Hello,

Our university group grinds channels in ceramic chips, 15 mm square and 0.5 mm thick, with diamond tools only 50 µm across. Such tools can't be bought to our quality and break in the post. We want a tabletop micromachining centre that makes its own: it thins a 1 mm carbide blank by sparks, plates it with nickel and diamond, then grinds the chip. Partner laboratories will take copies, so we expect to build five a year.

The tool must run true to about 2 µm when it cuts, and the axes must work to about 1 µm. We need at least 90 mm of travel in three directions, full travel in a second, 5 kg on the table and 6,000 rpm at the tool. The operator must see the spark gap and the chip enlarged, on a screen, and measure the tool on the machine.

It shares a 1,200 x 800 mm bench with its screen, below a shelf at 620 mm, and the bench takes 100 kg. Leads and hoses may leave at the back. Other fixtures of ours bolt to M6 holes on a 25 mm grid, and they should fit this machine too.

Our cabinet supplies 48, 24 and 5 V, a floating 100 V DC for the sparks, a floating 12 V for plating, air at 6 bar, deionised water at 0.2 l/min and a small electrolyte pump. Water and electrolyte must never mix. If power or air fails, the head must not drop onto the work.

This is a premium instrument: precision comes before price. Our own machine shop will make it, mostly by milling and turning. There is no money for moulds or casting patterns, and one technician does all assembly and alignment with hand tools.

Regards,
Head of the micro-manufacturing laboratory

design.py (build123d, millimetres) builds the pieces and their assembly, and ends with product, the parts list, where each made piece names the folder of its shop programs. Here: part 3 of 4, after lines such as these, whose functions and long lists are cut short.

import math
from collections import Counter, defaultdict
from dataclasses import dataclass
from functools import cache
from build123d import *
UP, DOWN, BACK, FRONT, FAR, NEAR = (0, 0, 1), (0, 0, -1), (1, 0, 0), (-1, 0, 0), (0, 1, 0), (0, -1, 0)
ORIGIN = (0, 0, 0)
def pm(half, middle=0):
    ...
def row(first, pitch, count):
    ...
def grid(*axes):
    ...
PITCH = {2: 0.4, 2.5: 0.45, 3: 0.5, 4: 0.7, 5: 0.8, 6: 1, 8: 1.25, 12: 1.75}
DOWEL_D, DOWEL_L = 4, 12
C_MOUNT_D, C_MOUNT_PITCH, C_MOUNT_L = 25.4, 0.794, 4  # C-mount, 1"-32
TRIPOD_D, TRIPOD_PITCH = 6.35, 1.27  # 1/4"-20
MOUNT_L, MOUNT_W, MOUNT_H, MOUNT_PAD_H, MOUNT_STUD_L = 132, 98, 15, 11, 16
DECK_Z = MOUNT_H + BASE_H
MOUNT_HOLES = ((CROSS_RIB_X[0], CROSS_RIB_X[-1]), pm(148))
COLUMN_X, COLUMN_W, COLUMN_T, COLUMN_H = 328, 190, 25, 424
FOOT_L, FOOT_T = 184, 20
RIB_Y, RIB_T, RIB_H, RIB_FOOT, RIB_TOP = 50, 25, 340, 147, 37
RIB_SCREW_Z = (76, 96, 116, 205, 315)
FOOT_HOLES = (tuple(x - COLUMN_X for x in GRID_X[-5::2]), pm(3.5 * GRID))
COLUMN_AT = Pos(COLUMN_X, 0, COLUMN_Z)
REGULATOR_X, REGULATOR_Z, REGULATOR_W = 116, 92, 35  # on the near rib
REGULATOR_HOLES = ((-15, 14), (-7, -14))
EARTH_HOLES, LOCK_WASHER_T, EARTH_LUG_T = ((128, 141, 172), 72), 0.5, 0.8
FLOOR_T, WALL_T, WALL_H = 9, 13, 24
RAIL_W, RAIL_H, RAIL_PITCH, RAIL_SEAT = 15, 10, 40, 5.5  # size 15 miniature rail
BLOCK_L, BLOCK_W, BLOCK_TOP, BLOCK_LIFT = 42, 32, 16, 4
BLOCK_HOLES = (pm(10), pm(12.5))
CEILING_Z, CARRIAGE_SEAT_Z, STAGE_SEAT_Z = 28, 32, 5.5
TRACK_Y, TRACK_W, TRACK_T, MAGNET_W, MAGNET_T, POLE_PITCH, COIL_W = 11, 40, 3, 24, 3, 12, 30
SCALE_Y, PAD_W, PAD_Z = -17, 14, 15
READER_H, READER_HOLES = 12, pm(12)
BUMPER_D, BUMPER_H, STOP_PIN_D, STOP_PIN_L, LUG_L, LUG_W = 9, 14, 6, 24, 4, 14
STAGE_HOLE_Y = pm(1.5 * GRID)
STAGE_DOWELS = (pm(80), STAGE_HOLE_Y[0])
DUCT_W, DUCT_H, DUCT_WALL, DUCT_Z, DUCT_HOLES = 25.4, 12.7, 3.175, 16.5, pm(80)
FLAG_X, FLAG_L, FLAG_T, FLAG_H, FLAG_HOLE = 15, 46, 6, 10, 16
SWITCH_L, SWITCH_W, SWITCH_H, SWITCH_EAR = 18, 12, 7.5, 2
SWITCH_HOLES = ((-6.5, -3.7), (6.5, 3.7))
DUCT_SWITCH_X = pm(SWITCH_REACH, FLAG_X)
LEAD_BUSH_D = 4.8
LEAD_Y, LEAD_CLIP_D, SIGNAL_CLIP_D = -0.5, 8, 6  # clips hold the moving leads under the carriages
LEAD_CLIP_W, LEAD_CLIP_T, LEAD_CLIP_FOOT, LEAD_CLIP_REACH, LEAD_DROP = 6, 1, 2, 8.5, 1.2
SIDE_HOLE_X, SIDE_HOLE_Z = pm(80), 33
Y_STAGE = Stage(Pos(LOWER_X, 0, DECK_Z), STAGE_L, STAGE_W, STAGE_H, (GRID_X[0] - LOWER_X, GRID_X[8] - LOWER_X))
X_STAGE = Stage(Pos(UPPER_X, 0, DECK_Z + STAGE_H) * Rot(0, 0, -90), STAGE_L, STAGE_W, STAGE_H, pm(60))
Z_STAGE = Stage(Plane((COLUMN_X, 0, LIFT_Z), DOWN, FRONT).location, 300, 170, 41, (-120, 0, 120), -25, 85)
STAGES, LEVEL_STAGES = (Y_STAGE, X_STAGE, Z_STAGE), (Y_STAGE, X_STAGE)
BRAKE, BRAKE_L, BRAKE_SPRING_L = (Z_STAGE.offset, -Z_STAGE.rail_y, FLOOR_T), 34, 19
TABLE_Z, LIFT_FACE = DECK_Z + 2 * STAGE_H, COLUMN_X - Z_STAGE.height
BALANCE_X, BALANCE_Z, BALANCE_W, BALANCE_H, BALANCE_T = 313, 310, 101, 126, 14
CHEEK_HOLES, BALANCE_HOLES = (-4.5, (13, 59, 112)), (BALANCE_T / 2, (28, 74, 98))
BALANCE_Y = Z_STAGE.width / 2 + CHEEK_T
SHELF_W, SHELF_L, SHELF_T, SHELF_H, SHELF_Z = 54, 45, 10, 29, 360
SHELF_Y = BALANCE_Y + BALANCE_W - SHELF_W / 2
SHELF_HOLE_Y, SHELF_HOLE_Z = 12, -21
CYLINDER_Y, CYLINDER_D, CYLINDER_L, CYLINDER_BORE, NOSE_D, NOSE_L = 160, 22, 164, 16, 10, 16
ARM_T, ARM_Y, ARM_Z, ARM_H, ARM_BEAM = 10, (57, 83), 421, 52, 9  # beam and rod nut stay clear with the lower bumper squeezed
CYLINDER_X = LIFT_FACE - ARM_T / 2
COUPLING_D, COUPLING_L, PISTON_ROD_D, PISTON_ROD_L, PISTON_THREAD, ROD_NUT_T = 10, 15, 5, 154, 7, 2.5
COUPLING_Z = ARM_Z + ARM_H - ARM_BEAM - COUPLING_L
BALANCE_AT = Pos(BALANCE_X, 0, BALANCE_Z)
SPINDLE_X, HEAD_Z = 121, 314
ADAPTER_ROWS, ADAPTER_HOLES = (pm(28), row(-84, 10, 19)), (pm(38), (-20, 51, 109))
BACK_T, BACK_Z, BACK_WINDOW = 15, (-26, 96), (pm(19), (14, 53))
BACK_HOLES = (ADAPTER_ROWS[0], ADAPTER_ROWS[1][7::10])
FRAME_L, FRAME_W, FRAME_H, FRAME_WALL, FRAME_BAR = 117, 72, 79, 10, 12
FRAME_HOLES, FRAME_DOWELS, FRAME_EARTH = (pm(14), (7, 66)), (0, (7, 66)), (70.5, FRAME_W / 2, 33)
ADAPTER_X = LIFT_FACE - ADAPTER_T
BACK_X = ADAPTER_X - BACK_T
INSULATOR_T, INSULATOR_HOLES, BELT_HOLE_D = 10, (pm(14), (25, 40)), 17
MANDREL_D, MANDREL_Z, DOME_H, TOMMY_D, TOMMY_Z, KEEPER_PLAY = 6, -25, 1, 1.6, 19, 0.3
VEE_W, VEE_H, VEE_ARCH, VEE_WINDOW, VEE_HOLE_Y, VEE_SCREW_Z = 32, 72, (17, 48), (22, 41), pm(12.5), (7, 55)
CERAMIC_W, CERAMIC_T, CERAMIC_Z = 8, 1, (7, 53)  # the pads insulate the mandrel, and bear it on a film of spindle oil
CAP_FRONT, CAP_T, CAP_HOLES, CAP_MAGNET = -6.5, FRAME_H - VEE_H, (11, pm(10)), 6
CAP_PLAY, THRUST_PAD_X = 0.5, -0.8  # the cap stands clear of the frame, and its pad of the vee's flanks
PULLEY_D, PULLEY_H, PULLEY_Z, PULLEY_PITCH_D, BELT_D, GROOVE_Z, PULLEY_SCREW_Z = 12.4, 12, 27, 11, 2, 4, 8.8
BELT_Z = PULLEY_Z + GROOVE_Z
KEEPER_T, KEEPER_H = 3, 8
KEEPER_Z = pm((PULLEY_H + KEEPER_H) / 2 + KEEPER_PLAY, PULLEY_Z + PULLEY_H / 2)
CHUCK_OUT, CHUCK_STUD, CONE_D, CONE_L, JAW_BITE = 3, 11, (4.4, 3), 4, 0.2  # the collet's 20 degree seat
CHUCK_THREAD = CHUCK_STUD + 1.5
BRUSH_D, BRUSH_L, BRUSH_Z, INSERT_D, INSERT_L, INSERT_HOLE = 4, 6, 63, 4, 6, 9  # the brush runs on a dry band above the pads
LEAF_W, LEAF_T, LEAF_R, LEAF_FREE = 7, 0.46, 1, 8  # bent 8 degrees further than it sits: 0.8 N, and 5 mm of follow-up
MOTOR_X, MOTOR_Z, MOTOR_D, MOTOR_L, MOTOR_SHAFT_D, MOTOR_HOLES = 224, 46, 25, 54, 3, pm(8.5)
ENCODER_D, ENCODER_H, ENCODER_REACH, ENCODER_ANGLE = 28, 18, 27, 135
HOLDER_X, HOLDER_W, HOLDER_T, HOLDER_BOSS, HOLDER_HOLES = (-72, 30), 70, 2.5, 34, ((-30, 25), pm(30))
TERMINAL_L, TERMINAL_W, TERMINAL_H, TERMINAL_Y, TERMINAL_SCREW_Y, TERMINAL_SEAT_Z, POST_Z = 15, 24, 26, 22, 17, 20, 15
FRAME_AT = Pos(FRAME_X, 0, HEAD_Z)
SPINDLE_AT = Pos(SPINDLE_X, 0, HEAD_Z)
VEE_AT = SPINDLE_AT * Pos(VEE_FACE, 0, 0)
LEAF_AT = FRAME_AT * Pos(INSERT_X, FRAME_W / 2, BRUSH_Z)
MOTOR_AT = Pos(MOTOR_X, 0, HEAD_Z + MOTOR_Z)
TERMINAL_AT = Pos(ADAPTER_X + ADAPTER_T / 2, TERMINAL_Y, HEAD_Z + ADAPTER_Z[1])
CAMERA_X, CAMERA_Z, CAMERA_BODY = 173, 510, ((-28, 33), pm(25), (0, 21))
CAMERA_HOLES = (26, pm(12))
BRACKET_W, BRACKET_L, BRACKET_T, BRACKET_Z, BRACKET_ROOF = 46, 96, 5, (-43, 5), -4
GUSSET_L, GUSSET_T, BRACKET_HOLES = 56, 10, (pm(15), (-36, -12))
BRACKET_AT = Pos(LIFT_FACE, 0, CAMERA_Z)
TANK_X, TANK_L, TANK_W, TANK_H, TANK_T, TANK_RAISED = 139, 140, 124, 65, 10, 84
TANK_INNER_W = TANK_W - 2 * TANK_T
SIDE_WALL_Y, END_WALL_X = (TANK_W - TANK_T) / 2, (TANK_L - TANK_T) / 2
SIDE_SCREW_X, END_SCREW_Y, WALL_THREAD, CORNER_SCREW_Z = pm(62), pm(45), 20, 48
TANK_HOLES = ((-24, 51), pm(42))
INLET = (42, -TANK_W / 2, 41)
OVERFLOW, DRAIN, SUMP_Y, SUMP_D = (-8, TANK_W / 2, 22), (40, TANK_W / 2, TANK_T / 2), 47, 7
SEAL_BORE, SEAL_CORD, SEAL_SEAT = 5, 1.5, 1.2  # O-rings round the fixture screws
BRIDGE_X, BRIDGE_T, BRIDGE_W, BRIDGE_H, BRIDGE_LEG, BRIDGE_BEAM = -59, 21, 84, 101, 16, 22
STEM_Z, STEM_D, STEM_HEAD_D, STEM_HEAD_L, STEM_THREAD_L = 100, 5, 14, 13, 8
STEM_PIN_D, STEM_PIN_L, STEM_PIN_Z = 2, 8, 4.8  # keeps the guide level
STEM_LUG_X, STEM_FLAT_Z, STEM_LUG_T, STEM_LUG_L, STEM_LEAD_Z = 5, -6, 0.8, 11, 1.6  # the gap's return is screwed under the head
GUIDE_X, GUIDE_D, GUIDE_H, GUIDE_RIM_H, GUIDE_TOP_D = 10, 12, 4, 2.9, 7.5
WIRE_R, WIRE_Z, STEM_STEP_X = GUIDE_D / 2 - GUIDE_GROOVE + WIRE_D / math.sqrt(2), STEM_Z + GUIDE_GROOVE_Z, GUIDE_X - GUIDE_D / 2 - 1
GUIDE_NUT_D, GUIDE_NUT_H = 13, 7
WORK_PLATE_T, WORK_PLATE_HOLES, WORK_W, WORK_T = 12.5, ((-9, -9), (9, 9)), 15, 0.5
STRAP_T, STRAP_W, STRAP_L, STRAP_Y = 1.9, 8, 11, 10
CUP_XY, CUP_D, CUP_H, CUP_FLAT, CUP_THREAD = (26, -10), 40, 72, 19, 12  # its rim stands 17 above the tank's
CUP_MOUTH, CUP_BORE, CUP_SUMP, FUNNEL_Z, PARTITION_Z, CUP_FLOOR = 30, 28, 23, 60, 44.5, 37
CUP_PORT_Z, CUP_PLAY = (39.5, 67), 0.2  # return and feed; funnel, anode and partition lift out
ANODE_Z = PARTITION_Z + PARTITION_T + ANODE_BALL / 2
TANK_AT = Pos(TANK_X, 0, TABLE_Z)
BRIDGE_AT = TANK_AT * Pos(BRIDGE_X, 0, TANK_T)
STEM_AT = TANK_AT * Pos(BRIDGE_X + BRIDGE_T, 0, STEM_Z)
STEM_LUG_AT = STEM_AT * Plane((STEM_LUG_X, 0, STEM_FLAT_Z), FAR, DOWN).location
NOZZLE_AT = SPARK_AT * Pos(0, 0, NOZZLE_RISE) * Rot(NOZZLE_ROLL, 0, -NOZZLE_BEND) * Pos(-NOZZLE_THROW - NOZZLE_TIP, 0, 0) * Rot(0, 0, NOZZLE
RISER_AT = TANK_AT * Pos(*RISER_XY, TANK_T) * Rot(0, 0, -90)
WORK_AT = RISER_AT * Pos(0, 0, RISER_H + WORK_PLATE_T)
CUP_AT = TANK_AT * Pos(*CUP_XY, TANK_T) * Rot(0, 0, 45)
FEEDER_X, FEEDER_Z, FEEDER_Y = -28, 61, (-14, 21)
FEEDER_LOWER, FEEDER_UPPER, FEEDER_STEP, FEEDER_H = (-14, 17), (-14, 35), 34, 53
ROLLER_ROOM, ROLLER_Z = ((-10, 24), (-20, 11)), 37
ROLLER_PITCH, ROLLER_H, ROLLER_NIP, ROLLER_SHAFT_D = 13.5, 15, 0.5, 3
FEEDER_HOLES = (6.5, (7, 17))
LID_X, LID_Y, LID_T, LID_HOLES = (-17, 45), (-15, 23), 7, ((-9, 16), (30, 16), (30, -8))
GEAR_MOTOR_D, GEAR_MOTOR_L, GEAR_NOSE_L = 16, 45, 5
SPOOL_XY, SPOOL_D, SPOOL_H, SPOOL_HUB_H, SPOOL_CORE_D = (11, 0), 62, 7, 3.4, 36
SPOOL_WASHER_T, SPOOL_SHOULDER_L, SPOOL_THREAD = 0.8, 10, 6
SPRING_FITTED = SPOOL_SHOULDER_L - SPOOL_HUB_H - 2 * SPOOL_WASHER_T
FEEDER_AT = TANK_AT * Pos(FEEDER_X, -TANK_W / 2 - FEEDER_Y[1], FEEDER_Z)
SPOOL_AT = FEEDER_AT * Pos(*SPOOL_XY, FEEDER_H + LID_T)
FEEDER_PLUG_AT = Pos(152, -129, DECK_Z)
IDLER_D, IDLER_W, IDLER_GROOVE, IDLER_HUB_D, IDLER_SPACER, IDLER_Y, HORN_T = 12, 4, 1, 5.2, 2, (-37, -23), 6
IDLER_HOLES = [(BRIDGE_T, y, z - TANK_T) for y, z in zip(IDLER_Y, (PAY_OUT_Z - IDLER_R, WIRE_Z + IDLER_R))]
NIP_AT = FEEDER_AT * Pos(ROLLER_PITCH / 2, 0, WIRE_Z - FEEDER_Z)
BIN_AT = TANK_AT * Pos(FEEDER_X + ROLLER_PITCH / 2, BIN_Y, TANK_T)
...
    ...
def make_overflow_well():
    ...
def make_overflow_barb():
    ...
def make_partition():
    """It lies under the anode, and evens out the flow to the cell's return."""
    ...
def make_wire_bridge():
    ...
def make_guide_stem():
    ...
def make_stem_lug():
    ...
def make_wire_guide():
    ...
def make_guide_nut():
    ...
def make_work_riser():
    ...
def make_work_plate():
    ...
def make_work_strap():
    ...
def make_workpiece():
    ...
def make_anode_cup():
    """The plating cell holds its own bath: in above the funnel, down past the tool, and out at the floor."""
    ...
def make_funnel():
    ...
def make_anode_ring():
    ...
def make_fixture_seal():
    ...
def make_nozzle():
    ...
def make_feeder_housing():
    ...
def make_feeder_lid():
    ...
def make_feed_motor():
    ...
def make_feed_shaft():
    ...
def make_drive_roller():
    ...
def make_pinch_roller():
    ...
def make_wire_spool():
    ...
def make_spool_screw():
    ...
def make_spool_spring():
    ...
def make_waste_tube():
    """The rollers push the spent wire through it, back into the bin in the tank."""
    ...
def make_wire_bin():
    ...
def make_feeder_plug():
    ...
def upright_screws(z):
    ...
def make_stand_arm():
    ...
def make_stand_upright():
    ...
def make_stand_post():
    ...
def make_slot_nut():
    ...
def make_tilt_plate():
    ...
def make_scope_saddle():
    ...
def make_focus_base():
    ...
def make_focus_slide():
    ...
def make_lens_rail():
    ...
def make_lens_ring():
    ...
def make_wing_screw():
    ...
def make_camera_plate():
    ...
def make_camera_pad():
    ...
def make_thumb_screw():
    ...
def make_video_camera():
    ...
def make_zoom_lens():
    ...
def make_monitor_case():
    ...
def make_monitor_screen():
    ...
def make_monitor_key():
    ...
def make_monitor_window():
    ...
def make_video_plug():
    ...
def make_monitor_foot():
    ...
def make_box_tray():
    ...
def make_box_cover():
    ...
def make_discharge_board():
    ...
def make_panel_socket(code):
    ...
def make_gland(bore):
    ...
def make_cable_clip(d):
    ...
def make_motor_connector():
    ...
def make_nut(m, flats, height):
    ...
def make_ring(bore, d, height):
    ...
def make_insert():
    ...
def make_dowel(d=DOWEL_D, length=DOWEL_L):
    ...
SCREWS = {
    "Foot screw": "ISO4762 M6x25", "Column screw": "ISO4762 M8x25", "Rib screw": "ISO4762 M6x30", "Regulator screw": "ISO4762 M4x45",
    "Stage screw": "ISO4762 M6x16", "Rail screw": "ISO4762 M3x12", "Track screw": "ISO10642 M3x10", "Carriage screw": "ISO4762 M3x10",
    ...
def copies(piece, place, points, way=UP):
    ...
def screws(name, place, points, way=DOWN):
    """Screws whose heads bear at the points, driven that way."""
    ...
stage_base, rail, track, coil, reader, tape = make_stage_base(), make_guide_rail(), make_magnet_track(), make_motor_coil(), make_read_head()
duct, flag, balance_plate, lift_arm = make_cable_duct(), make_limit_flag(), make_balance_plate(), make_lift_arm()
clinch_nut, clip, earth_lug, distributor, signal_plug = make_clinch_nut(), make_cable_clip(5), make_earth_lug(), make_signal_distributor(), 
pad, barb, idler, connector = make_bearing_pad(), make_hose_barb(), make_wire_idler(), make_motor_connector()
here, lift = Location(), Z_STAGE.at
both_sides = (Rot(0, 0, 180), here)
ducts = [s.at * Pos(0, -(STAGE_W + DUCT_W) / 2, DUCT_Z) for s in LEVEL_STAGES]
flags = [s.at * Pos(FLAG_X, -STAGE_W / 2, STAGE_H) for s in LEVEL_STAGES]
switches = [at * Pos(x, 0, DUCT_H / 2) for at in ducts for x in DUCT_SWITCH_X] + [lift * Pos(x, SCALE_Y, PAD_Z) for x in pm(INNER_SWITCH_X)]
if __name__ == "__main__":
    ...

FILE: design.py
    regulator_at = COLUMN_AT * Pos(COLUMN_T + REGULATOR_X, (RIB_T + REGULATOR_W) / 2 - RIB_Y, REGULATOR_Z)
    earth_points = [*(COLUMN_AT * Plane(p, FAR, UP).location for p in grid(*EARTH_HOLES, 0)), FRAME_AT * Plane(FRAME_EARTH, BACK, FAR).location,
                    BOX_AT * Plane((BOX_L / 2, 0, BOX_SCREW_Z), FAR, BACK).location]
    earth_lugs = [at * Pos(0, 0, LOCK_WASHER_T) for at in earth_points]
    sockets = [BOX_AT * facing((BOX_L / 2, y, SOCKET_Z), BACK) * make_panel_socket(code) for y, code in zip(SOCKET_Y, SOCKET_CODES)]
    adapter_at, back_at, holder_at = Pos(ADAPTER_X, 0, HEAD_Z), Pos(BACK_X, 0, HEAD_Z), Pos(MOTOR_X, 0, HEAD_Z + FRAME_H)
    idlers = [BRIDGE_AT * Plane(p, FAR, BACK).location * Pos(0, 0, IDLER_SPACER) for p in IDLER_HOLES]
    plug_at = MOTOR_AT * Rot(0, 0, ENCODER_ANGLE) * Pos(ENCODER_REACH, 0, MOTOR_L)
    camera_at, chuck_at = Pos(CAMERA_X, 0, CAMERA_Z), SPINDLE_AT * Pos(0, 0, MANDREL_Z - CHUCK_OUT)
    ring_at, video_at = SCOPE_AT * Pos(LENS_RAIL_X[1], 0, OPTIC_Z), SCOPE_AT * Pos(VIDEO_X, 0, OPTIC_Z)
    focus_at, monitor_at = SCOPE_AT * Pos(FOCUS_X, 0, FOCUS_Z + FOCUS_BASE_H), MONITOR_FOOT_AT * MONITOR_ON_FOOT
    phono_at = MONITOR_FOOT_AT * facing(VIDEO_SOCKET, FRONT)

    assembly = Compound(children=[
        Pos(0, 0, DECK_Z) * make_base(),  # Base-1
        *copies(make_levelling_mount(), here, grid(*MOUNT_HOLES, 0)),  # Levelling mount
        COLUMN_AT * make_column_foot(),  # Column foot-1
        *copies(make_dowel(), COLUMN_AT, grid(COLUMN_T / 2, pm(RIB_Y), -DOWEL_L / 2)),  # Dowel
        COLUMN_AT * make_column(),  # Column-1
        *copies(make_rib(), COLUMN_AT, grid(COLUMN_T, pm(RIB_Y), 0)),  # Rib
        regulator_at * make_air_regulator(),  # Air regulator-1
        *screws("Regulator screw", regulator_at, [(x, REGULATOR_W / 2, z) for x, z in REGULATOR_HOLES], NEAR),  # Regulator screw
        *screws("Rib screw", COLUMN_AT, grid(head_room(6), pm(RIB_Y), RIB_SCREW_Z), BACK),  # Rib screw
        *screws("Column screw", COLUMN_AT, foot_screws(head_room(8) - FOOT_T), UP),  # Column screw
        *screws("Foot screw", COLUMN_AT, grid(*FOOT_HOLES, -head_room(6))),  # Foot screw
        *[at * make_ring(4.3, 8, LOCK_WASHER_T) for at in earth_points],  # Earth lock washer
        *[at * earth_lug for at in earth_lugs],  # Earth lug
        *[c for at in earth_lugs[:-1] for c in screws("Earth screw", at, [(0, 0, EARTH_LUG_T)])],  # Earth screw

        *[s.at * stage_base for s in LEVEL_STAGES],  # Stage base
        lift * make_z_base(),  # Z base-1
        *[c for s in STAGES[1:] for c in copies(make_dowel(), s.at, grid(*STAGE_DOWELS, -DOWEL_L / 2))],  # Dowel
        *[c for s in STAGES for c in screws("Stage screw", s.at, grid(s.hole_x, STAGE_HOLE_Y, STAGE_SEAT_Z))],  # Stage screw
        *[c for s in LEVEL_STAGES for c in copies(rail, s.at, grid(0, pm(s.rail_y), FLOOR_T))],  # Guide rail
        *copies(make_guide_rail(Z_STAGE), lift, grid(0, pm(Z_STAGE.rail_y), FLOOR_T)),  # Z guide rail
        *[c for s in STAGES for c in screws("Rail screw", s.at, grid(s.rail_holes, pm(s.rail_y), FLOOR_T + RAIL_SEAT))],  # Rail screw
        *[c for s in LEVEL_STAGES for c in copies(make_guide_block(), s.at, s.blocks)],  # Guide block
        *copies(make_guide_block(), lift, Z_STAGE.blocks),  # Z guide block
        lift * Pos(*BRAKE) * make_z_brake(),  # Z brake-1
        *[s.at * Pos(0, TRACK_Y, FLOOR_T) * track for s in LEVEL_STAGES],  # Magnet track
        lift * Pos(0, TRACK_Y, FLOOR_T) * make_magnet_track(Z_STAGE),  # Z magnet track-1
        *[c for s in STAGES for c in screws("Track screw", s.at, s.track_holes(TRACK_Y, FLOOR_T + TRACK_T))],  # Track screw
        *[s.at * Pos(0, SCALE_Y, PAD_Z) * tape for s in STAGES],  # Scale tape
        *[c for s in STAGES for c in copies(make_dowel(STOP_PIN_D, STOP_PIN_L), s.at, grid(pm(s.bumper_x), TRACK_Y, 0))],  # Stop pin
        *[c for s in STAGES for c in copies(make_ring(STOP_PIN_D - 0.4, BUMPER_D, BUMPER_H), s.at, grid(pm(s.bumper_x), TRACK_Y, FLOOR_T))],  # Bumper
        *[at * duct for at in ducts],  # Cable duct
        *[c for at in ducts for c in screws("Duct screw", at, grid(DUCT_HOLES, -DUCT_W / 2, 0), FAR)],  # Duct screw
        *[c for at in ducts for c in copies(make_ring(3.2, LEAD_BUSH_D + 0.4, DUCT_WALL), at, grid(DUCT_SWITCH_X, 0, DUCT_H / 2), DOWN)],  # Lead bush
        *[at * make_limit_switch() for at in switches],  # Limit switch
        *[c for at in switches for c in screws("Switch screw", at, at_height(SWITCH_HOLES, SWITCH_EAR))],  # Switch screw
        Y_STAGE.at * make_saddle(),  # Saddle-1
        X_STAGE.at * make_table(),  # Table-1
        lift * make_z_carriage(),  # Z carriage-1
        *[s.at * Pos(0, TRACK_Y, CEILING_Z) * coil for s in LEVEL_STAGES],  # Motor coil
        lift * Pos(Z_STAGE.offset, TRACK_Y, CEILING_Z) * make_motor_coil(Z_STAGE),  # Z motor coil-1
        *[s.at * Pos(s.offset, SCALE_Y, CEILING_Z) * reader for s in STAGES],  # Read head
        *[c for s in STAGES for c in screws("Coil screw", s.at, s.drive_screws)],  # Coil screw
        *[s.at * Pos(s.clip_x, LEAD_Y, CEILING_Z) * make_lead_clip(LEAD_CLIP_D) for s in STAGES],  # Lead clip
        Y_STAGE.at * Pos(Y_STAGE.clip_x, SCALE_Y, CEILING_Z) * make_lead_clip(SIGNAL_CLIP_D),  # Signal clip-1
        *screws("Lead clip screw", Y_STAGE.at, Y_STAGE.clip_holes(SCALE_Y, CEILING_Z - LEAD_CLIP_FOOT), UP),  # Lead clip screw
        *[c for s in STAGES for c in screws("Lead clip screw", s.at, s.clip_holes(LEAD_Y, CEILING_Z - LEAD_CLIP_FOOT), UP)],  # Lead clip screw
        *[c for s in STAGES for c in screws("Carriage screw", s.at, block_screws(s.blocks))],  # Carriage screw
        *screws("Carriage screw", lift, block_screws([BRAKE])),  # Carriage screw
        *[at * flag for at in flags],  # Limit flag
        *[c for at in flags for c in screws("Flag screw", at, grid(pm(FLAG_HOLE), -FLAG_T, -FLAG_H / 2), FAR)],  # Flag screw
        *screws("Side screw", lift, grid(SIDE_HOLE_X, Z_STAGE.width / 2, SIDE_HOLE_Z), NEAR),  # Side screw

        BALANCE_AT * Pos(0, -Z_STAGE.width / 2, 0) * make_near_cheek(),  # Near cheek-1
        BALANCE_AT * Pos(0, Z_STAGE.width / 2, 0) * make_far_cheek(),  # Far cheek-1
        *[BALANCE_AT * Pos(BALANCE_T / 2, 0, 0) * side * Pos(0, BALANCE_Y, 0) * balance_plate for side in both_sides],  # Balance plate
        *[c for k in pm(1) for c in screws("Balance screw", BALANCE_AT, grid(BALANCE_HOLES[0], k * (Z_STAGE.width / 2 + head_room(5)), BALANCE_HOLES[1]), (0, k, 0))],  # Balance screw
        *[c for k in pm(1) for c in screws("Cheek screw", BALANCE_AT, grid(CHEEK_HOLES[0], k * (BALANCE_Y - head_room(4)), CHEEK_HOLES[1]), (0, -k, 0))],  # Cheek screw
        Pos(BALANCE_X, -SHELF_Y, SHELF_Z) * make_near_cylinder_bracket(),  # Near cylinder bracket-1
        Pos(BALANCE_X, SHELF_Y, SHELF_Z) * make_far_cylinder_bracket(),  # Far cylinder bracket-1
        *[c for y in pm(SHELF_Y) for c in screws("Shelf screw", Pos(BALANCE_X, y, SHELF_Z), grid(-SHELF_T, pm(SHELF_HOLE_Y), SHELF_HOLE_Z), BACK)],  # Shelf screw
        *[c for k in pm(1) for p, way in edge_screws(k) for c in screws("Edge screw", Pos(BALANCE_X, k * SHELF_Y, SHELF_Z), [p], way)],  # Edge screw
        *copies(make_air_cylinder(), here, grid(CYLINDER_X, pm(CYLINDER_Y), SHELF_Z - SHELF_T)),  # Air cylinder
        *copies(make_piston_rod(), here, grid(CYLINDER_X, pm(CYLINDER_Y), COUPLING_Z)),  # Piston rod
        *copies(make_nut(NOSE_D, 16, 5), here, grid(CYLINDER_X, pm(CYLINDER_Y), SHELF_Z)),  # Cylinder nut
        *copies(make_nut(5, 8, ROD_NUT_T), here, grid(CYLINDER_X, pm(CYLINDER_Y), COUPLING_Z - ROD_NUT_T)),  # Rod nut
        *copies(make_rod_coupling(), here, grid(CYLINDER_X, pm(CYLINDER_Y), COUPLING_Z)),  # Rod coupling
        *[Pos(CYLINDER_X, 0, ARM_Z) * side * lift_arm for side in both_sides],  # Lift arm
        *screws("Arm screw", here, arm_screws(LIFT_FACE - ARM_T), BACK),  # Arm screw
        *screws("Coupling screw", here, grid(CYLINDER_X, pm(CYLINDER_Y), ARM_Z + ARM_H)),  # Coupling screw

        adapter_at * make_adapter_plate(),  # Adapter plate-1
        *screws("Adapter screw", adapter_at, grid(head_room(5), *ADAPTER_HOLES), BACK),  # Adapter screw
        back_at * make_back_plate(),  # Back plate-1
        *screws("Head screw", back_at, grid(head_room(5), *BACK_HOLES), BACK),  # Head screw
        *copies(make_dowel(), back_at, grid(-DOWEL_L / 2, *FRAME_DOWELS), BACK),  # Dowel
        *screws("Frame screw", back_at, grid(BACK_T - head_room(5), *FRAME_HOLES), FRONT),  # Frame screw
        FRAME_AT * make_head_frame(),  # Head frame-1
        FRAME_AT * make_insulator(),  # Insulator-1
        *screws("Insulator screw", FRAME_AT, grid(FRAME_WALL, *INSULATOR_HOLES), FRONT),  # Insulator screw
        LEAF_AT * facing(ORIGIN, FAR) * make_insert(),  # Brush insert-1
        VEE_AT * make_vee_block(),  # Vee block-1
        *copies(make_dowel(), FRAME_AT, grid(-DOWEL_L / 2, *FRAME_DOWELS), BACK),  # Dowel
        *screws("Vee screw", VEE_AT, grid(0, VEE_HOLE_Y, VEE_SCREW_Z), BACK),  # Vee screw
        *[SPINDLE_AT * Rot(0, 0, k * 45) * Plane((MANDREL_D / 2, k * (CERAMIC_T + 0.2), z), UP, BACK).location * pad for k in pm(1) for z in CERAMIC_Z],  # Bearing pad
        SPINDLE_AT * Pos(THRUST_PAD_X, 0, VEE_H - CERAMIC_T) * Rot(0, 0, 45) * pad,  # Bearing pad-5
        SPINDLE_AT * Pos(0, 0, VEE_H) * make_thrust_cap(),  # Thrust cap-1
        SPINDLE_AT * Pos(0, 0, VEE_H) * make_thrust_magnet(),  # Thrust magnet-1
        *screws("Cap screw", SPINDLE_AT, grid(*CAP_HOLES, FRAME_H)),  # Cap screw
        *copies(make_keeper(), VEE_AT, grid(0, 0, KEEPER_Z)),  # Keeper
        *screws("Keeper screw", VEE_AT, grid(-KEEPER_T, VEE_HOLE_Y, KEEPER_Z), BACK),  # Keeper screw
        SPINDLE_AT * Pos(0, 0, MANDREL_Z) * make_mandrel(),  # Mandrel-1
        SPINDLE_AT * Pos(0, 0, PULLEY_Z) * make_spindle_pulley(),  # Spindle pulley-1
        Pos(MOTOR_X, 0, HEAD_Z + PULLEY_Z) * make_motor_pulley(),  # Motor pulley-1
        *screws("Pulley screw", Pos(0, 0, HEAD_Z + PULLEY_Z + PULLEY_SCREW_Z), [(MOTOR_X, -MOTOR_SHAFT_D / 2 - 3, 0), (SPINDLE_X, -MANDREL_D / 2 - 3, 0)], FAR),  # Pulley screw
        SPINDLE_AT * Pos(0, 0, BELT_Z) * make_belt(),  # Belt-1
        chuck_at * make_tool_chuck(),  # Tool chuck-1
        chuck_at * make_micro_tool(),  # Micro tool-1
        SPINDLE_AT * facing((-MANDREL_D / 2, 0, BRUSH_Z), FRONT) * make_brush(),  # Brush-1
        LEAF_AT * make_brush_leaf(),  # Brush leaf-1
        *screws("Brush screw", LEAF_AT, [(0, LEAF_T, 0)], NEAR),  # Brush screw
        holder_at * make_motor_holder(),  # Motor holder-1

        *screws("Holder screw", holder_at, grid(*HOLDER_HOLES, HOLDER_T)),  # Holder screw
        MOTOR_AT * make_spindle_motor(),  # Spindle motor-1
        MOTOR_AT * make_spindle_rotor(),  # Spindle rotor-1
        *screws("Motor screw", MOTOR_AT, grid(MOTOR_HOLES, 0, -HOLDER_T), UP),  # Motor screw
        plug_at * make_motor_plug(),  # Motor plug-1
        TERMINAL_AT * make_terminal_block(),  # Terminal block-1
        *screws("Terminal screw", TERMINAL_AT, [(0, TERMINAL_SCREW_Y, TERMINAL_SEAT_Z)]),  # Terminal screw
        TERMINAL_AT * facing((0, 0, POST_Z), NEAR) * make_binding_post(),  # Binding post-1
        BRACKET_AT * make_camera_bracket(),  # Camera bracket-1
        *screws("Bracket screw", BRACKET_AT, grid(-BRACKET_T, *BRACKET_HOLES), BACK),  # Bracket screw
        camera_at * make_measuring_camera(),  # Measuring camera-1
        camera_at * make_measuring_lens(),  # Measuring lens-1
        *screws("Camera screw", camera_at, grid(*CAMERA_HOLES, BRACKET_ROOF), UP),  # Camera screw

        TANK_AT * make_tank_floor(),  # Tank floor-1
        TANK_AT * Pos(0, -SIDE_WALL_Y, 0) * make_near_wall(),  # Near wall-1
        TANK_AT * Pos(0, SIDE_WALL_Y, 0) * make_far_wall(),  # Far wall-1
        TANK_AT * Pos(-END_WALL_X, 0, 0) * make_front_wall(),  # Front wall-1
        TANK_AT * Pos(END_WALL_X, 0, 0) * make_rear_wall(),  # Rear wall-1
        *screws("Wall screw", TANK_AT, floor_screws(head_room(3)), UP),  # Wall screw
        *[c for k in pm(1) for c in screws("Corner screw", TANK_AT, grid(pm(END_WALL_X), k * (TANK_W / 2 - head_room(3)), CORNER_SCREW_Z), (0, -k, 0))],  # Corner screw
        *screws("Fixture screw", TANK_AT, fixture_screws(head_room(4)), UP),  # Fixture screw
        *copies(make_ring(5.3, 10, 1), TANK_AT, grid(*TANK_HOLES, TANK_T)),  # Sealing washer
        *screws("Tank screw", TANK_AT, grid(*TANK_HOLES, TANK_T + 1)),  # Tank screw
        TANK_AT * facing(INLET, NEAR) * make_tube_fitting(),  # Tube fitting-1
        *copies(barb, TANK_AT, [(INLET[0], -TANK_INNER_W / 2, INLET[2]), DRAIN], FAR),  # Hose barb
        *copies(barb, CUP_AT, grid(CUP_FLAT, 0, CUP_PORT_Z), BACK),  # Hose barb
        TANK_AT * Pos(OVERFLOW[0], TANK_INNER_W / 2, TANK_T) * make_overflow_well(),  # Overflow well-1
        TANK_AT * facing(OVERFLOW, FAR) * make_overflow_barb(),  # Overflow barb-1
        NOZZLE_AT * make_nozzle(),  # Nozzle-1
        *copies(make_fixture_seal(), TANK_AT, fixture_screws(TANK_T - SEAL_SEAT / 2)),  # Fixture seal
        BIN_AT * make_wire_bin(),  # Wire bin-1
        BRIDGE_AT * make_wire_bridge(),  # Wire bridge-1
        *copies(make_ring(3.2, 5, IDLER_SPACER), BRIDGE_AT, IDLER_HOLES, BACK),  # Idler spacer
        *[at * make_ring(3, IDLER_HUB_D, IDLER_W) for at in idlers],  # Idler hub
        *[at * idler for at in idlers],  # Wire idler
        *[c for at in idlers for c in screws("Idler screw", at, [(0, 0, IDLER_W)])],  # Idler screw
        STEM_AT * make_guide_stem(),  # Guide stem-1
        STEM_AT * facing((STEM_STEP_X, 0, STEM_PIN_Z), FRONT) * make_dowel(STEM_PIN_D, STEM_PIN_L),  # Stem pin-1
        STEM_LUG_AT * make_stem_lug(),  # Stem lug-1
        *screws("Stem screw", STEM_LUG_AT, [(0, 0, STEM_LUG_T)]),  # Stem screw
        STEM_AT * facing((-BRIDGE_T, 0, 0), FRONT) * make_guide_nut(),  # Guide nut-1
        STEM_AT * Pos(GUIDE_X, 0, 0) * make_wire_guide(),  # Wire guide-1
        *screws("Guide screw", STEM_AT, [(GUIDE_X, 0, GUIDE_H)]),  # Guide screw
        RISER_AT * make_work_riser(),  # Work riser-1
        WORK_AT * make_work_plate(),  # Work plate-1
        *screws("Work plate screw", WORK_AT, at_height(WORK_PLATE_HOLES, -head_room(4))),  # Work plate screw
        WORK_AT * make_workpiece(),  # Workpiece-1
        WORK_AT * Pos(0, 0, WORK_T) * make_work_strap(),  # Work strap-1
        *screws("Strap screw", WORK_AT, [(0, STRAP_Y, WORK_T + STRAP_T)]),  # Strap screw
        CUP_AT * make_anode_cup(),  # Anode cup-1
        CUP_AT * Pos(0, 0, PARTITION_Z) * make_partition(),  # Partition-1
        CUP_AT * Pos(0, 0, ANODE_Z) * make_anode_ring(),  # Anode ring-1
        CUP_AT * Pos(0, 0, FUNNEL_Z) * make_funnel(),  # Funnel-1

        FEEDER_AT * make_feeder_housing(),  # Feeder housing-1
        *screws("Feeder screw", FEEDER_AT, grid(FEEDER_HOLES[0], FEEDER_Y[0], FEEDER_HOLES[1]), FAR),  # Feeder screw
        FEEDER_AT * make_feed_motor(),  # Feed motor-1
        FEEDER_AT * make_feed_shaft(),  # Feed shaft-1
        FEEDER_AT * Pos(0, 0, ROLLER_Z + 0.5) * make_drive_roller(),  # Drive roller-1
        FEEDER_AT * Pos(ROLLER_PITCH, 0, ROLLER_Z - 5) * make_dowel(ROLLER_SHAFT_D, 20),  # Roller pin-1
        FEEDER_AT * Pos(ROLLER_PITCH, 0, ROLLER_Z + 0.15) * make_pinch_roller(),  # Pinch roller-1
        FEEDER_AT * Pos(0, 0, FEEDER_H) * make_feeder_lid(),  # Feeder lid-1
        *screws("Lid screw", FEEDER_AT, at_height(LID_HOLES, FEEDER_H + LID_T)),  # Lid screw
        NIP_AT * make_waste_tube(),  # Waste tube-1
        *copies(make_ring(4.3, 9, SPOOL_WASHER_T), SPOOL_AT, grid(0, 0, (0, SPOOL_WASHER_T + SPOOL_HUB_H))),  # Spool washer
        SPOOL_AT * Pos(0, 0, SPOOL_WASHER_T) * make_wire_spool(),  # Wire spool-1
        SPOOL_AT * Pos(0, 0, SPOOL_SHOULDER_L - SPRING_FITTED) * make_spool_spring(),  # Spool spring-1
        SPOOL_AT * make_spool_screw(),  # Spool screw-1
        FEEDER_PLUG_AT * make_feeder_plug(),  # Feeder plug-1

        Pos(0, 0, DECK_Z) * make_stand_arm(),  # Stand arm-1
        *screws("Stand screw", here, grid(*STAND_ARM_HOLES, DECK_Z + STAND_ARM_T - head_room(6))),  # Stand screw
        STAND_AT * Pos(0, POST_W / 2, 0) * make_stand_upright(),  # Stand upright-1
        *screws("Upright screw", here, upright_screws(DECK_Z + head_room(5)), UP),  # Upright screw
        POST_AT * make_stand_post(),  # Stand post-1
        *copies(make_slot_nut(), POST_AT, grid(0, 0, SLOT_NUT_Z)),  # Slot nut
        *screws("Post screw", POST_AT, grid(0, POST_W / 2 + UPRIGHT_T, SLOT_NUT_Z), NEAR),  # Post screw
        *screws("Pivot screw", STAND_AT, [(0, TILT_Y - TILT_T / 2, 0)], FAR),  # Pivot screw
        STAND_AT * facing((0, POST_W / 2, 0), FAR) * make_ring(6.4, 18, PIVOT_WASHER_T),  # Pivot washer-1
        *copies(make_ring(6.2, 12.5, DISC_SPRING_T), STAND_AT, grid(0, row(POST_W / 2 + PIVOT_WASHER_T, DISC_SPRING_T, 2), 0), FAR),  # Pivot spring
        STAND_AT * facing((0, POST_W / 2 + PIVOT_WASHER_T + 2 * DISC_SPRING_T, 0), FAR) * make_nut(6, 10, 7),  # Pivot nut-1
        SCOPE_AT * Pos(0, TILT_Y, 0) * make_tilt_plate(),  # Tilt plate-1
        *copies(make_dowel(), SCOPE_AT * TILT_PIN_AT, [(0, -(POST_W + DOWEL_L) / 2, 0)], FAR),  # Tilt pin
        SCOPE_AT * Pos(0, 0, TILT_Z[1]) * make_scope_saddle(),  # Scope saddle-1
        *screws("Tilt screw", SCOPE_AT, grid(TILT_SCREW_X, TILT_Y, FOCUS_Z - head_room(5))),  # Tilt screw
        focus_at * make_focus_base(),  # Focus base-1
        focus_at * make_focus_slide(),  # Focus slide-1
        *screws("Focus screw", SCOPE_AT, grid(pm(FOCUS_HOLE, FOCUS_X), FOCUS_HOLE_Y, TILT_Z[1] + head_room(4)), UP),  # Focus screw
        SCOPE_AT * Pos(0, 0, LENS_RAIL_Z) * make_lens_rail(),  # Lens rail-1
        *screws("Lens rail screw", SCOPE_AT, grid(pm(FOCUS_HOLE, FOCUS_X), 0, LENS_RAIL_Z + LENS_RAIL_HUMP - head_room(4))),  # Lens rail screw
        ring_at * make_lens_ring(),  # Lens ring-1
        SCOPE_AT * facing((LENS_RAIL_X[1] + RING_T, 0, LENS_RAIL_Z + LENS_RAIL_T / 2), BACK) * make_wing_screw(),  # Wing screw-1
        *screws("Lens screw", ring_at, [(RING_T / 2, 0, BARREL_D / 2 + 12)]),  # Lens screw
        SCOPE_AT * Pos(0, 0, CAMERA_PLATE_Z) * make_camera_plate(),  # Camera plate-1
        *screws("Camera plate screw", SCOPE_AT, grid(*CAMERA_PLATE_HOLES, CAMERA_PLATE_Z + CAMERA_PLATE_T - head_room(4))),  # Camera plate screw
        SCOPE_AT * Pos(VIDEO_X, 0, CAMERA_PLATE_Z + CAMERA_PLATE_T) * make_camera_pad(),  # Camera pad-1
        SCOPE_AT * facing((VIDEO_X, 0, CAMERA_PLATE_Z), DOWN) * make_thumb_screw(),  # Thumb screw-1
        video_at * make_video_camera(),  # Video camera-1
        video_at * Pos(VIDEO_W / 2, 0, 0) * make_zoom_lens(),  # Zoom lens-1
        MONITOR_FOOT_AT * make_monitor_foot(),  # Monitor foot-1
        monitor_at * make_monitor_case(),  # Monitor case-1
        monitor_at * make_monitor_screen(),  # Monitor screen-1
        *copies(make_monitor_key(), monitor_at, grid(MONITOR_KEYS, 0, MONITOR_KEY_Z)),  # Monitor key
        monitor_at * Pos(-MONITOR_KEYS[-1], 0, MONITOR_KEY_Z) * make_monitor_window(),  # Monitor window-1
        phono_at * make_ring(3.2, PHONO_D, PHONO_L),  # Monitor socket-1
        phono_at * Pos(0, 0, PHONO_L - PHONO_GRIP) * make_video_plug(),  # Video plug-1

        BOX_AT * make_box_tray(),  # Box tray-1
        earth_points[-1] * Pos(0, 0, -BOX_T) * make_dowel(EARTH_STUD_D, 10),  # Earth stud-1
        earth_lugs[-1] * Pos(0, 0, EARTH_LUG_T) * make_nut(4, 7, 3.2),  # Earth nut-1
        *screws("Box screw", BOX_AT, grid(BOX_T - BOX_L / 2, BOX_HOLE_Y, BOX_SCREW_Z), FRONT),  # Box screw
        *copies(make_ring(3, STANDOFF_D, BOARD_Z), BOX_AT, grid(*BOARD_HOLES, 0)),  # Standoff
        BOX_AT * Pos(0, 0, BOARD_Z) * make_discharge_board(),  # Discharge board-1
        *screws("Board screw", BOX_AT, grid(*BOARD_HOLES, BOARD_Z + BOARD_T)),  # Board screw
        sockets[0],  # Gap socket-1
        sockets[1],  # Plating socket-1
        sockets[2],  # Panel socket-1
        sockets[3],  # Feeder socket-1
        sockets[4],  # Data socket-1
        *copies(make_nut(SOCKET_D, 17, 3), BOX_AT, grid(BOX_L / 2 - BOX_T, SOCKET_Y, SOCKET_Z), FRONT),  # Socket nut
        *copies(make_gland(9), BOX_AT, grid(-BOX_L / 2, GLAND_Y[0], SOCKET_Z), FRONT),  # Lead gland
        *copies(make_gland(10), BOX_AT, grid(-BOX_L / 2, GLAND_Y[1:], SOCKET_Z), FRONT),  # Cable gland
        *[BOX_AT * Pos(BOX_T - BOX_L / 2, y, SOCKET_Z) * Rot(0, 90, 0) * make_nut(GLAND_D, 24, 3) for y in GLAND_Y],  # Gland nut
        *[BOX_AT * facing((0, k * (BOX_TAB_Y - BOX_T), BOX_SCREW_Z), (0, -k, 0)) * clinch_nut for k in pm(1)],  # Clinch nut
        *[at * clip for at in (Z_CLIP, X_CLIP)],  # Cable clip
        Y_CLIP * make_cable_clip(8),  # Power cable clip-1
        *[c for at in (Z_CLIP, X_CLIP, Y_CLIP) for c in screws("Clip screw", at, [(0, 0, CLIP_T)])],  # Clip screw
        *[at * distributor for at in DISTRIBUTORS],  # Signal distributor
        *[c for at in DISTRIBUTORS for c in screws("Distributor screw", at, grid(DISTRIBUTOR_HOLES, 0, DISTRIBUTOR_H))],  # Distributor screw
        *[c for at in DISTRIBUTORS for c in copies(signal_plug, at, grid(PORT_X, DISTRIBUTOR_W / 2, DISTRIBUTOR_H / 2), FAR)],  # Signal plug
        *[at * connector for at in POWER_PLUGS[:2]],  # Motor connector
        POWER_PLUGS[2] * make_motor_connector(),  # Z motor connector-1
        BOX_AT * Pos(0, 0, BOX_H) * Rot(180, 0, 0) * make_box_cover(),  # Box cover-1
        *[c for k in pm(1) for c in screws("Cover screw", BOX_AT, [(0, k * BOX_W / 2, BOX_SCREW_Z)], (0, -k, 0))],  # Cover screw
    ])

    # ---- Pieces
    ALUMINIUM, IRON, ACETAL, STAINLESS = "aluminium 6061-T6", "cast iron", "acetal (POM)", "stainless steel 304"
    MADE = [
        (IRON, "#55534f paint", ["Base"]),
        (IRON, "#454346 paint", ["Column foot", "Column", "Rib"]),
        (ALUMINIUM, "#e0e0dc anodised aluminium", ["Vee block", "Thrust cap"]),
        (ALUMINIUM, "#7a7a74 anodised aluminium", ["Stage base", "Saddle", "Table", "Near cheek", "Far cheek"]),
        (ALUMINIUM, "#5a605c anodised aluminium", ["Z base", "Z carriage"]),
        (ALUMINIUM, "#7d767c anodised aluminium", ["Head frame"]),
        (ALUMINIUM, "#3e3024 anodised aluminium", ["Stand upright"]),
        (ALUMINIUM, "#74344e anodised aluminium", ["Guide nut"]),
        (ALUMINIUM, "#222024 anodised aluminium", ["Near cylinder bracket", "Far cylinder bracket", "Back plate", "Motor holder", "Feeder housing", "Scope saddle", "Lens rail", "Camera plate"]),
        (ALUMINIUM, "aluminium", ["Limit flag", "Balance plate", "Lift arm", "Adapter plate", "Camera bracket", "Stand arm", "Tilt plate", "Lens ring"]),
        ("aluminium 6063-T6", "aluminium", ["Cable duct", "Stand post"]),
        ("brass C360", "brass", ["Rod coupling", "Spindle pulley", "Motor pulley"]),
        ("stainless steel 420", "steel", ["Mandrel"]),
        ("phosphor bronze", "bronze", ["Brush leaf"]),
        (STAINLESS, "stainless steel", ["Guide stem", "Wire guide", "Work plate", "Work strap", "Waste tube", "Spool spring"]),
        (ACETAL, "white plastic", ["Insulator", "Work riser", "Anode cup", "Funnel"]),
        (ACETAL, "light grey plastic", ["Keeper", "Terminal block"]),
        (ACETAL, "#505054 plastic", ["Feeder lid"]),
        ("acrylic", "clear", ["Tank floor", "Near wall", "Far wall", "Front wall", "Rear wall", "Partition", "Wire bridge", "Overflow well", "Wire bin"]),
        ("cork", "cork", ["Camera pad"]),
        ("steel DC01", "#dcdad0 paint", ["Box tray", "Box cover"]),
        ("FR4", "green plastic", ["Discharge board"]),
    ]

    def bought(name, finish, grams, threads=(), **more):
        return {"bought": name, "finish": finish, "grams": grams, **({"threads": list(threads)} if threads else {}), **more}

    def threads(d, length, points=(ORIGIN,), way=DOWN, male=False, pitch=None):
        return [{"male": male, "d": d, "pitch": pitch or PITCH[d], "from": p, "to": tuple(Vector(p) + Vector(way) * length)} for p in points]

    GUIDE, Z_GUIDE = (f"linear guide MGN15C, {s.length} rail with two blocks" for s in STAGES[1:])
    MOTOR, Z_MOTOR = "flat linear motor 48 V 2.3 A, 45 N, with Hall sensors", "flat linear motor 48 V 4 A, 78 N, with Hall sensors"
    CYLINDER, DC_MOTOR = "low-friction air cylinder, 16 bore x 125", "DC motor 25 mm 24 V 20 W with encoder and plug"
    GEAR_MOTOR, FOCUS, MONITOR = "gear motor 15 mm 24 V 1 W, 900:1, with extended D shaft", "micrometer slide 65 x 56, 20 travel", "8 inch video monitor 12 V 8 W with foot"
    IDLER, SOCKET_NAMES = "stainless vee-groove ball bearing V623ZZ, 3 x 12 x 4", ("Gap", "Plating", "Panel", "Feeder", "Data")
    block_threads = threads(3, 4, grid(*BLOCK_HOLES, BLOCK_TOP))
    c_mount = lambda point, way, male: threads(C_MOUNT_D, C_MOUNT_L + 2 * (not male), [point], way, male, C_MOUNT_PITCH)
    pieces = {name: {"folder": name.lower().replace(" ", "_"), "material": material, "finish": finish} for material, finish, names in MADE for name in names}
    pieces["Brush leaf"]["flexible"] = True
    pieces["Guide stem"]["threads"] = threads(STEM_D, STEM_THREAD_L + 2, [(-BRIDGE_T - STEM_THREAD_L, 0, 0)], BACK, True)
    pieces["Rod coupling"]["threads"] = threads(5, COUPLING_L, way=UP)
    pieces["Mandrel"]["threads"] = threads(3, CHUCK_THREAD - CONE_L, [(0, 0, CONE_L)], UP)
    pieces["Guide nut"]["threads"] = threads(STEM_D, GUIDE_NUT_H, way=UP)
    pieces |= {name: {"bought": size} for name, size in SCREWS.items()}
    for bright in ("Duct", "Flag", "Side", "Cheek", "Shelf", "Arm", "Coupling", "Adapter", "Head", "Keeper", "Brush", "Foot", "Pivot", "Stand", "Cover",
                   "Wall", "Corner", "Fixture", "Work plate", "Strap", "Guide", "Idler", "Feeder", "Vee", "Cap", "Edge", "Stem"):
        pieces[bright + " screw"]["finish"] = "stainless steel"
    pieces |= {
        "Dowel": {"bought": "ISO2338 4x12"}, "Tilt pin": {"bought": "ISO2338 4x12"}, "Roller pin": {"bought": "ISO2338 3x20"}, "Cylinder nut": {"bought": "ISO4035 M10x1"},
        "Sealing washer": {"bought": "NYLON M5"}, "Stem pin": {"bought": "ISO2338 2x8", "finish": "stainless steel"}, "Thrust magnet": {"bought": "MAGNET 6x6"},
        "Brush insert": {"bought": "INSERT M3x6"}, "Earth stud": {"bought": "STUD M4x10"}, "Earth nut": {"bought": "ISO4032 M4"},
        "Pivot spring": bought("disc spring DIN 2093 A 12.5, 660 N", "blackened steel", 0.5),  # two nested give 1300 N; drawn flat
        "Tank screw": bought("PEEK socket cap screw M5 x 20", "#c8bca4 plastic", 0.8, threads(5, 20, male=True)),  # keeps the bath off the earthed table
        "Pivot nut": {"bought": "ISO7040 M6"}, "Standoff": {"bought": "STANDOFF M3x8"}, "Clinch nut": {"bought": "CLINCH M3"},
        "Rod nut": {"bought": "ISO4035 M5"}, "Spool washer": {"bought": "NYLON M4"},
        "Pivot washer": bought("ISO 7093 washer 6", "steel", 3),
        "Earth lock washer": bought("DIN 6798 serrated lock washer 4.3", "zinc steel", 0.14), "Earth lug": bought("ring terminal M4 for 2.5 mm2", "zinc steel", 1.2),
        "Stem lug": bought("ring terminal M3 for 0.5 mm2", "zinc steel", 0.5),
        "Levelling mount": bought("levelling machine mount 132 x 98, swivel stud M8 with 4 mm socket and locking patch", "#2c2a2a paint", 650, threads(8, MOUNT_STUD_L, [(0, 0, MOUNT_H)], UP, True)),
        "Air regulator": bought("precision air regulator 0.1 to 4 bar, 6 mm ports", "#98a08c paint", 160),
        "Guide rail": bought(GUIDE, "steel", 240), "Guide block": bought(GUIDE, "blackened steel", 59, block_threads),
        "Z guide rail": bought(Z_GUIDE, "steel", 315), "Z guide block": bought(Z_GUIDE, "blackened steel", 59, block_threads),
        "Z brake": bought("pneumatic wedge clamp for size 15 miniature rail, spring-closed, opens at 5.5 bar, 200 N", "blackened steel", 90, block_threads),
        "Magnet track": bought(MOTOR, "blackened steel", 245),
        "Motor coil": bought(MOTOR, "#3a2426 plastic", 210, threads(3, 7, Y_STAGE.coil_holes(0, 0, 0))),
        "Z magnet track": bought(Z_MOTOR, "blackened steel", 335),
        "Z motor coil": bought(Z_MOTOR, "#3a2426 plastic", 360, threads(3, 7, Z_STAGE.coil_holes(0, 0, 0))),
        "Read head": bought("optical linear encoder head 5 V, 0.1 um", "black plastic", 11, threads(3, 7, grid(READER_HOLES, 0, 0))),
        "Scale tape": bought("self-adhesive tape scale, 20 um pitch", "brass", 3),
        "Stop pin": {"bought": "ISO2338 6x24"}, "Bumper": bought("urethane sleeve 9 x 14 for a 6 mm pin", "black rubber", 0.6, material="rubber"),
        "Lead bush": bought("rubber sleeve 3.2 x 5.2", "black rubber", 0.05, material="rubber"),
        "Limit switch": bought("slotted optical limit switch 5 V, normally closed", "black plastic", 2),
        "Air cylinder": bought(CYLINDER, "stainless steel", 170, threads(NOSE_D, NOSE_L, way=UP, male=True, pitch=1)),
        "Piston rod": bought(CYLINDER, "stainless steel", 28, threads(5, 15, [(0, 0, PISTON_THREAD)], male=True)),
        "Belt": bought("endless round belt 2 x 210, stretched to 240", "black rubber", 0.9, material="rubber NBR"),
        "Micro tool": {"bought": "ultrafine-grain carbide tool blank 1 x 30, 0.3 tip", "finish": "steel"},
        "Tool chuck": bought("ground screw-in spring collet 1 mm, 20 degree cone, M3 tail, 5 um run-out", "stainless steel", 0.8, threads(3, 5, [(0, 0, CHUCK_OUT + CHUCK_STUD)], male=True), flexible=True),
        "Bearing pad": bought("polished alumina plate 8 x 8 x 1", "white plastic", 0.25, material="ceramic"),
        "Brush": bought("copper-graphite brush 4 x 6, tinned end", "black plastic", 0.7, material="copper"),
        "Spindle motor": bought(DC_MOTOR, "black paint", 110, threads(2.5, 4, grid(MOTOR_HOLES, 0, 0), UP)),
        "Spindle rotor": bought(DC_MOTOR, "steel", 40), "Motor plug": bought(DC_MOTOR, "light grey plastic", 9),
        "Binding post": bought("insulated binding post 250 V, M4 stud", "#2a4a9c plastic", 9, threads(4, 8, male=True)),
        "Measuring camera": bought("USB camera 5 V 2 W, C-mount", "#38363c paint", 110, threads(3, 5, grid(*CAMERA_HOLES, 0), UP) + c_mount(ORIGIN, UP, False)),
        "Measuring lens": bought("C-mount lens 50 mm", "black paint", 85, c_mount(ORIGIN, UP, True)),
        "Tube fitting": bought("push-in fitting M5 with gasket, for 6 mm tube", "white plastic", 3, threads(5, 6, male=True)),
        "Hose barb": bought("PVDF hose barb M5 with gasket, for 2 mm bore", "white plastic", 0.4, threads(5, 3.5, male=True)),
        "Overflow barb": bought("hose barb M12 with gasket, for 10 mm bore", "white plastic", 3, threads(12, 9, male=True)),
        "Idler hub": bought(IDLER, "stainless steel", 0.5), "Wire idler": bought(IDLER, "stainless steel", 2),
        "Idler spacer": bought("stainless spacer 3.2 x 5 x 2", "stainless steel", 0.2),
        "Nozzle": bought("stainless dispensing cannula, 14 gauge, bent 45 degrees", "stainless steel", 0.5),
        "Fixture seal": {"bought": "ORING 5x1.5", "material": "rubber EPDM"},
        "Workpiece": bought("ceramic chip 15 x 15 x 0.5", "white plastic", 0.4, prop=True),
        "Anode ring": bought("anode of eleven 6 mm nickel beads strung on nickel ribbon", "steel", 11),
        "Feed motor": bought(GEAR_MOTOR, "#10142c paint", 34, threads(6, GEAR_NOSE_L, way=UP, male=True)), "Feed shaft": bought(GEAR_MOTOR, "steel", 6),
        "Drive roller": bought("urethane feed roller 14 x 15, 90 Shore A, 3 mm D bore", "#b09c84 plastic", 3, material="rubber"),
        "Pinch roller": bought("urethane pinch roller 14, 90 Shore A, bushed 3 mm", "#b09c84 plastic", 3, material="rubber"),
        "Wire spool": bought("flat spool of 0.2 mm brass discharge wire", "#58585c plastic", 40),
        "Spool screw": bought("stainless shoulder screw 4 x 10, M3, with locking patch", "stainless steel", 2, threads(3, SPOOL_THREAD, male=True)),
        "Feeder plug": bought("keyed 4-pole plug and socket 250 V on an adhesive base", "white plastic", 2),
        "Slot nut": bought("slot nut 8, M6", "zinc steel", 9, threads(6, 7, [(0, 7.5, 0)], FAR)),
        "Focus base": bought(FOCUS, "black paint", 190, threads(4, 7, grid(pm(FOCUS_HOLE), FOCUS_HOLE_Y, -FOCUS_BASE_H), UP)),
        "Focus slide": bought(FOCUS, "black paint", 130, threads(4, 9, grid(pm(FOCUS_HOLE), 0, FOCUS_TOP_H))),
        "Wing screw": bought("wing screw M5 x 18", "black plastic", 7, threads(5, 18, male=True)),
        "Thumb screw": bought("collar thumb screw 1/4-20, 26 long", "black plastic", 14, threads(TRIPOD_D, 26, male=True, pitch=TRIPOD_PITCH)),
        "Video camera": bought("video camera 12 V 2 W, C-mount", "#d8d8d0 paint", 70,
                               threads(TRIPOD_D, 7, [(0, 0, -VIDEO_W / 2)], UP, pitch=TRIPOD_PITCH) + c_mount((VIDEO_W / 2, 0, 0), FRONT, False)),
        "Zoom lens": bought("zoom microscope lens 0.7 to 4.5 x, C-mount", "black paint", 480, c_mount(ORIGIN, FRONT, True)),
        "Monitor key": bought(MONITOR, "grey plastic", 0.06), "Monitor window": bought(MONITOR, "black plastic", 0.02), "Monitor socket": bought(MONITOR, "chrome", 6),
        "Video plug": bought("moulded phono plug of the video lead", "#d8b020 plastic", 4),
        "Monitor foot": bought(MONITOR, "black plastic", 260), "Monitor case": bought(MONITOR, "white plastic", 380), "Monitor screen": bought(MONITOR, "#9498b8 plastic", 120),
        **{name + " socket": bought(f"M15 panel socket 125 V 4 A, key code {code}", "#dcdad0 plastic", 12, threads(SOCKET_D, 8, male=True, pitch=1))
           for name, code in zip(SOCKET_NAMES, "ABCDE")},
        "Socket nut": bought("panel nut M15 x 1", "steel", 2, threads(SOCKET_D, 3, way=UP, pitch=1)),
        **{name: bought(f"cable gland M20 with {holes} mm insert", "light grey plastic", 8, threads(GLAND_D, 6, male=True, pitch=1.5)) for name, holes in (("Lead gland", "1 x 3 and 2 x 2"), ("Cable gland", "2 x 4"))},
        "Gland nut": bought("gland lock nut M20 x 1.5", "light grey plastic", 1, threads(GLAND_D, 3, way=UP, pitch=1.5)),
        "Cable clip": bought("nylon cable clamp for 5 mm cable, M6", "black plastic", 0.7), "Power cable clip": bought("nylon cable clamp for 8 mm cable, M6", "black plastic", 1),
        "Lead clip": bought("nylon P-clip for 8 mm cable, M2.5", "black plastic", 0.3), "Signal clip": bought("nylon P-clip for 6 mm cable, M2.5", "black plastic", 0.25),
        "Signal distributor": bought("shielded junction connector, three keyed M8 sockets to one cable, 30 V", "black plastic", 45,
                                     threads(8, PORT_THREAD + 2, grid(PORT_X, DISTRIBUTOR_W / 2, DISTRIBUTOR_H / 2), NEAR, pitch=1)),
        "Signal plug": bought("shielded M8 plug, 8 poles, keyed", "black plastic", 6, threads(8, PORT_THREAD, male=True, pitch=1)),
        "Motor connector": bought("M12 power plug and socket, T-coded, 63 V 12 A", "black plastic", 45),
        "Z motor connector": bought("M12 power plug and socket, L-coded, 63 V 16 A", "black plastic", 45),
    }

    # ---- Order of assembly; each step takes the next copies of a piece and gives them to a body
    used, bodies = Counter(), defaultdict(list, frame=[])

    def take(body, name, count=1):
        names = [f"{name}-{used[name] + k + 1}" for k in range(count)]
        used[name] += count
        bodies[body] += names
        return names

    def step(names, way=UP, travel=50):
        return {"put": names, "from": way, "travel": travel}

    def put(body, name, count=1, way=UP, travel=50):
        return step(take(body, name, count), way, travel)

    def drive_in(body, name, count, way=UP):
        return put(body, name, count, way, float(SCREWS[name].split("x")[1]) + 8)

    def group(name, steps, way=UP, travel=80):
        return [{"group": name, "steps": steps}, step(["@" + name], way, travel)]

    def toward(place, way):
        return tuple(round(b - a, 6) for a, b in zip(place.position, (place * Pos(*way)).position))

    def stage_steps(s, fixed, moving, carriage):
        upright = s is Z_STAGE
        named = lambda name: "Z " + name.lower() if upright else name
        up, down, end, side = (toward(s.at, way) for way in (UP, DOWN, FRONT, NEAR))
        clips = ("Signal clip", "Lead clip") if s is Y_STAGE else ("Lead clip",)
        return [
            *([] if s is Y_STAGE else [put(fixed, "Dowel", 2, up)]),
            *group(carriage.lower() + "'s base", [put(fixed, "Z base" if upright else "Stage base"), put(fixed, "Stop pin", 2, up), put(fixed, "Bumper", 2, up)], up),
            drive_in(fixed, "Stage screw", 2 * len(s.hole_x), up),
            put(fixed, named("Guide rail"), 2, up), drive_in(fixed, "Rail screw", 2 * len(s.rail_holes), up),
            put(moving, named("Guide block"), 4, end, s.length),
            *([put(moving, "Z brake", 1, up)] if upright else [put(fixed, "Cable duct", 1, side), drive_in(fixed, "Duct screw", 2, side), put(fixed, "Lead bush", 2, up)]),
            put(fixed, named("Magnet track"), 1, up), drive_in(fixed, "Track screw", len(s.track_holes(0, 0)), up),
            put(fixed, "Scale tape", 1, up),
            put(fixed, "Limit switch", 2, up), drive_in(fixed, "Switch screw", 4, up),
            *group(carriage.lower() + " with coil", [put(moving, carriage), put(moving, named("Motor coil"), 1, down),
                                                     put(moving, "Read head", 1, down), drive_in(moving, "Coil screw", 6, up),
                                                     *[put(moving, name, 1, down) for name in clips], drive_in(moving, "Lead clip screw", len(clips), down)], up),
            drive_in(moving, "Carriage screw", 20 if upright else 16, up),
            *([drive_in(moving, "Side screw", 2, NEAR)] if upright else [put(moving, "Limit flag", 1, up), drive_in(moving, "Flag screw", 2, side)]),
        ]

    scope_up, scope_down, scope_ahead, scope_near, scope_far = (toward(SCOPE_AT, way) for way in (UP, DOWN, BACK, NEAR, FAR))
    monitor = [name for part in ("foot", "case", "screen", "window", "socket") for name in take("frame", "Monitor " + part)] + take("frame", "Monitor key", len(MONITOR_KEYS))
    order = [
        *group("base", [put("frame", "Base"), put("frame", "Levelling mount", 4, DOWN)]),
        *group("column", [
            put("frame", "Column foot"), put("frame", "Earth lock washer", 3), put("frame", "Earth lug", 3), drive_in("frame", "Earth screw", 3),
            put("frame", "Dowel", 2), put("frame", "Column"), put("frame", "Rib", 1, BACK),
            put("frame", "Air regulator", 1, FAR), drive_in("frame", "Regulator screw", 2, FAR), put("frame", "Rib", 1, BACK),
            drive_in("frame", "Rib screw", 10, FRONT), drive_in("frame", "Column screw", 8, DOWN)]),
        drive_in("frame", "Foot screw", 6),
        *stage_steps(Y_STAGE, "frame", "saddle", "Saddle"),
        *stage_steps(X_STAGE, "saddle", "table", "Table"),
        *stage_steps(Z_STAGE, "frame", "head", "Z carriage"),
        *[s for side, outward, inward in (("Near", NEAR, FAR), ("Far", FAR, NEAR)) for s in (
            *group(side.lower() + " balance", [
                put("frame", "Balance plate"), put("frame", side + " cheek", 1, inward), drive_in("frame", "Balance screw", 3, inward),
                put("frame", side + " cylinder bracket", 1, FRONT), drive_in("frame", "Shelf screw", 2, FRONT),
                drive_in("frame", "Edge screw", 1, FRONT), drive_in("frame", "Edge screw", 1, outward),
                step(take("frame", "Air cylinder") + take("head", "Piston rod"), DOWN, 150), put("frame", "Cylinder nut", 1, UP, 100)], outward),
            drive_in("frame", "Cheek screw", 3, outward),
            put("head", "Rod nut"), put("head", "Rod coupling"), put("head", "Lift arm", 1, FRONT), drive_in("head", "Arm screw", 2, FRONT), drive_in("head", "Coupling screw", 1))],

        *group("tank", [
            put("table", "Tank floor"), put("table", "Near wall"), put("table", "Far wall"), put("table", "Front wall", 1, FRONT), put("table", "Rear wall", 1, BACK),
            drive_in("table", "Wall screw", 8, DOWN), drive_in("table", "Corner screw", 2, NEAR), drive_in("table", "Corner screw", 2, FAR),
            put("table", "Tube fitting", 1, NEAR), put("table", "Hose barb", 2, FAR, 8), put("table", "Overflow barb", 1, FAR),
            put("table", "Overflow well", travel=60), put("table", "Wire bin", travel=60), put("table", "Fixture seal", 5),
            *group("fixture", [put("table", "Work riser"), put("table", "Work plate"), drive_in("table", "Work plate screw", 2),
                               put("table", "Workpiece"), put("table", "Work strap"), drive_in("table", "Strap screw", 1)]),
            *group("bridge", [
                put("table", "Wire bridge"),
                *group("stem", [put("table", "Guide stem"), put("table", "Stem pin", 1, FRONT), put("table", "Stem lug", 1, DOWN), drive_in("table", "Stem screw", 1, DOWN)], BACK),
                put("table", "Guide nut", 1, FRONT),
                put("table", "Wire guide"), drive_in("table", "Guide screw", 1), put("table", "Nozzle", 1, BACK), put("table", "Idler spacer", 2, BACK),
                *[step(take("table", "Idler hub") + take(body, "Wire idler"), BACK) for body in ("upper idler", "lower idler")], drive_in("table", "Idler screw", 2, BACK)]),
            *group("plating cell", [put("table", "Anode cup"), put("table", "Hose barb", 2, toward(CUP_AT, BACK)),
                                    put("table", "Partition"), put("table", "Anode ring"), put("table", "Funnel")]),
            drive_in("table", "Fixture screw", 5, DOWN)]),
        put("table", "Sealing washer", 4), drive_in("table", "Tank screw", 4),
        *group("feeder", [
            put("table", "Feeder housing"), step(take("table", "Feed motor") + take("feed roller", "Feed shaft"), DOWN, 65),
            put("feed roller", "Drive roller"), put("table", "Roller pin"), put("pinch roller", "Pinch roller"), put("table", "Feeder lid"),
            drive_in("table", "Lid screw", 3), put("table", "Waste tube", 1, NEAR, 75), put("table", "Spool washer"), put("spool", "Wire spool"),
            put("table", "Spool washer"), put("table", "Spool spring"), put("table", "Spool screw")], NEAR),
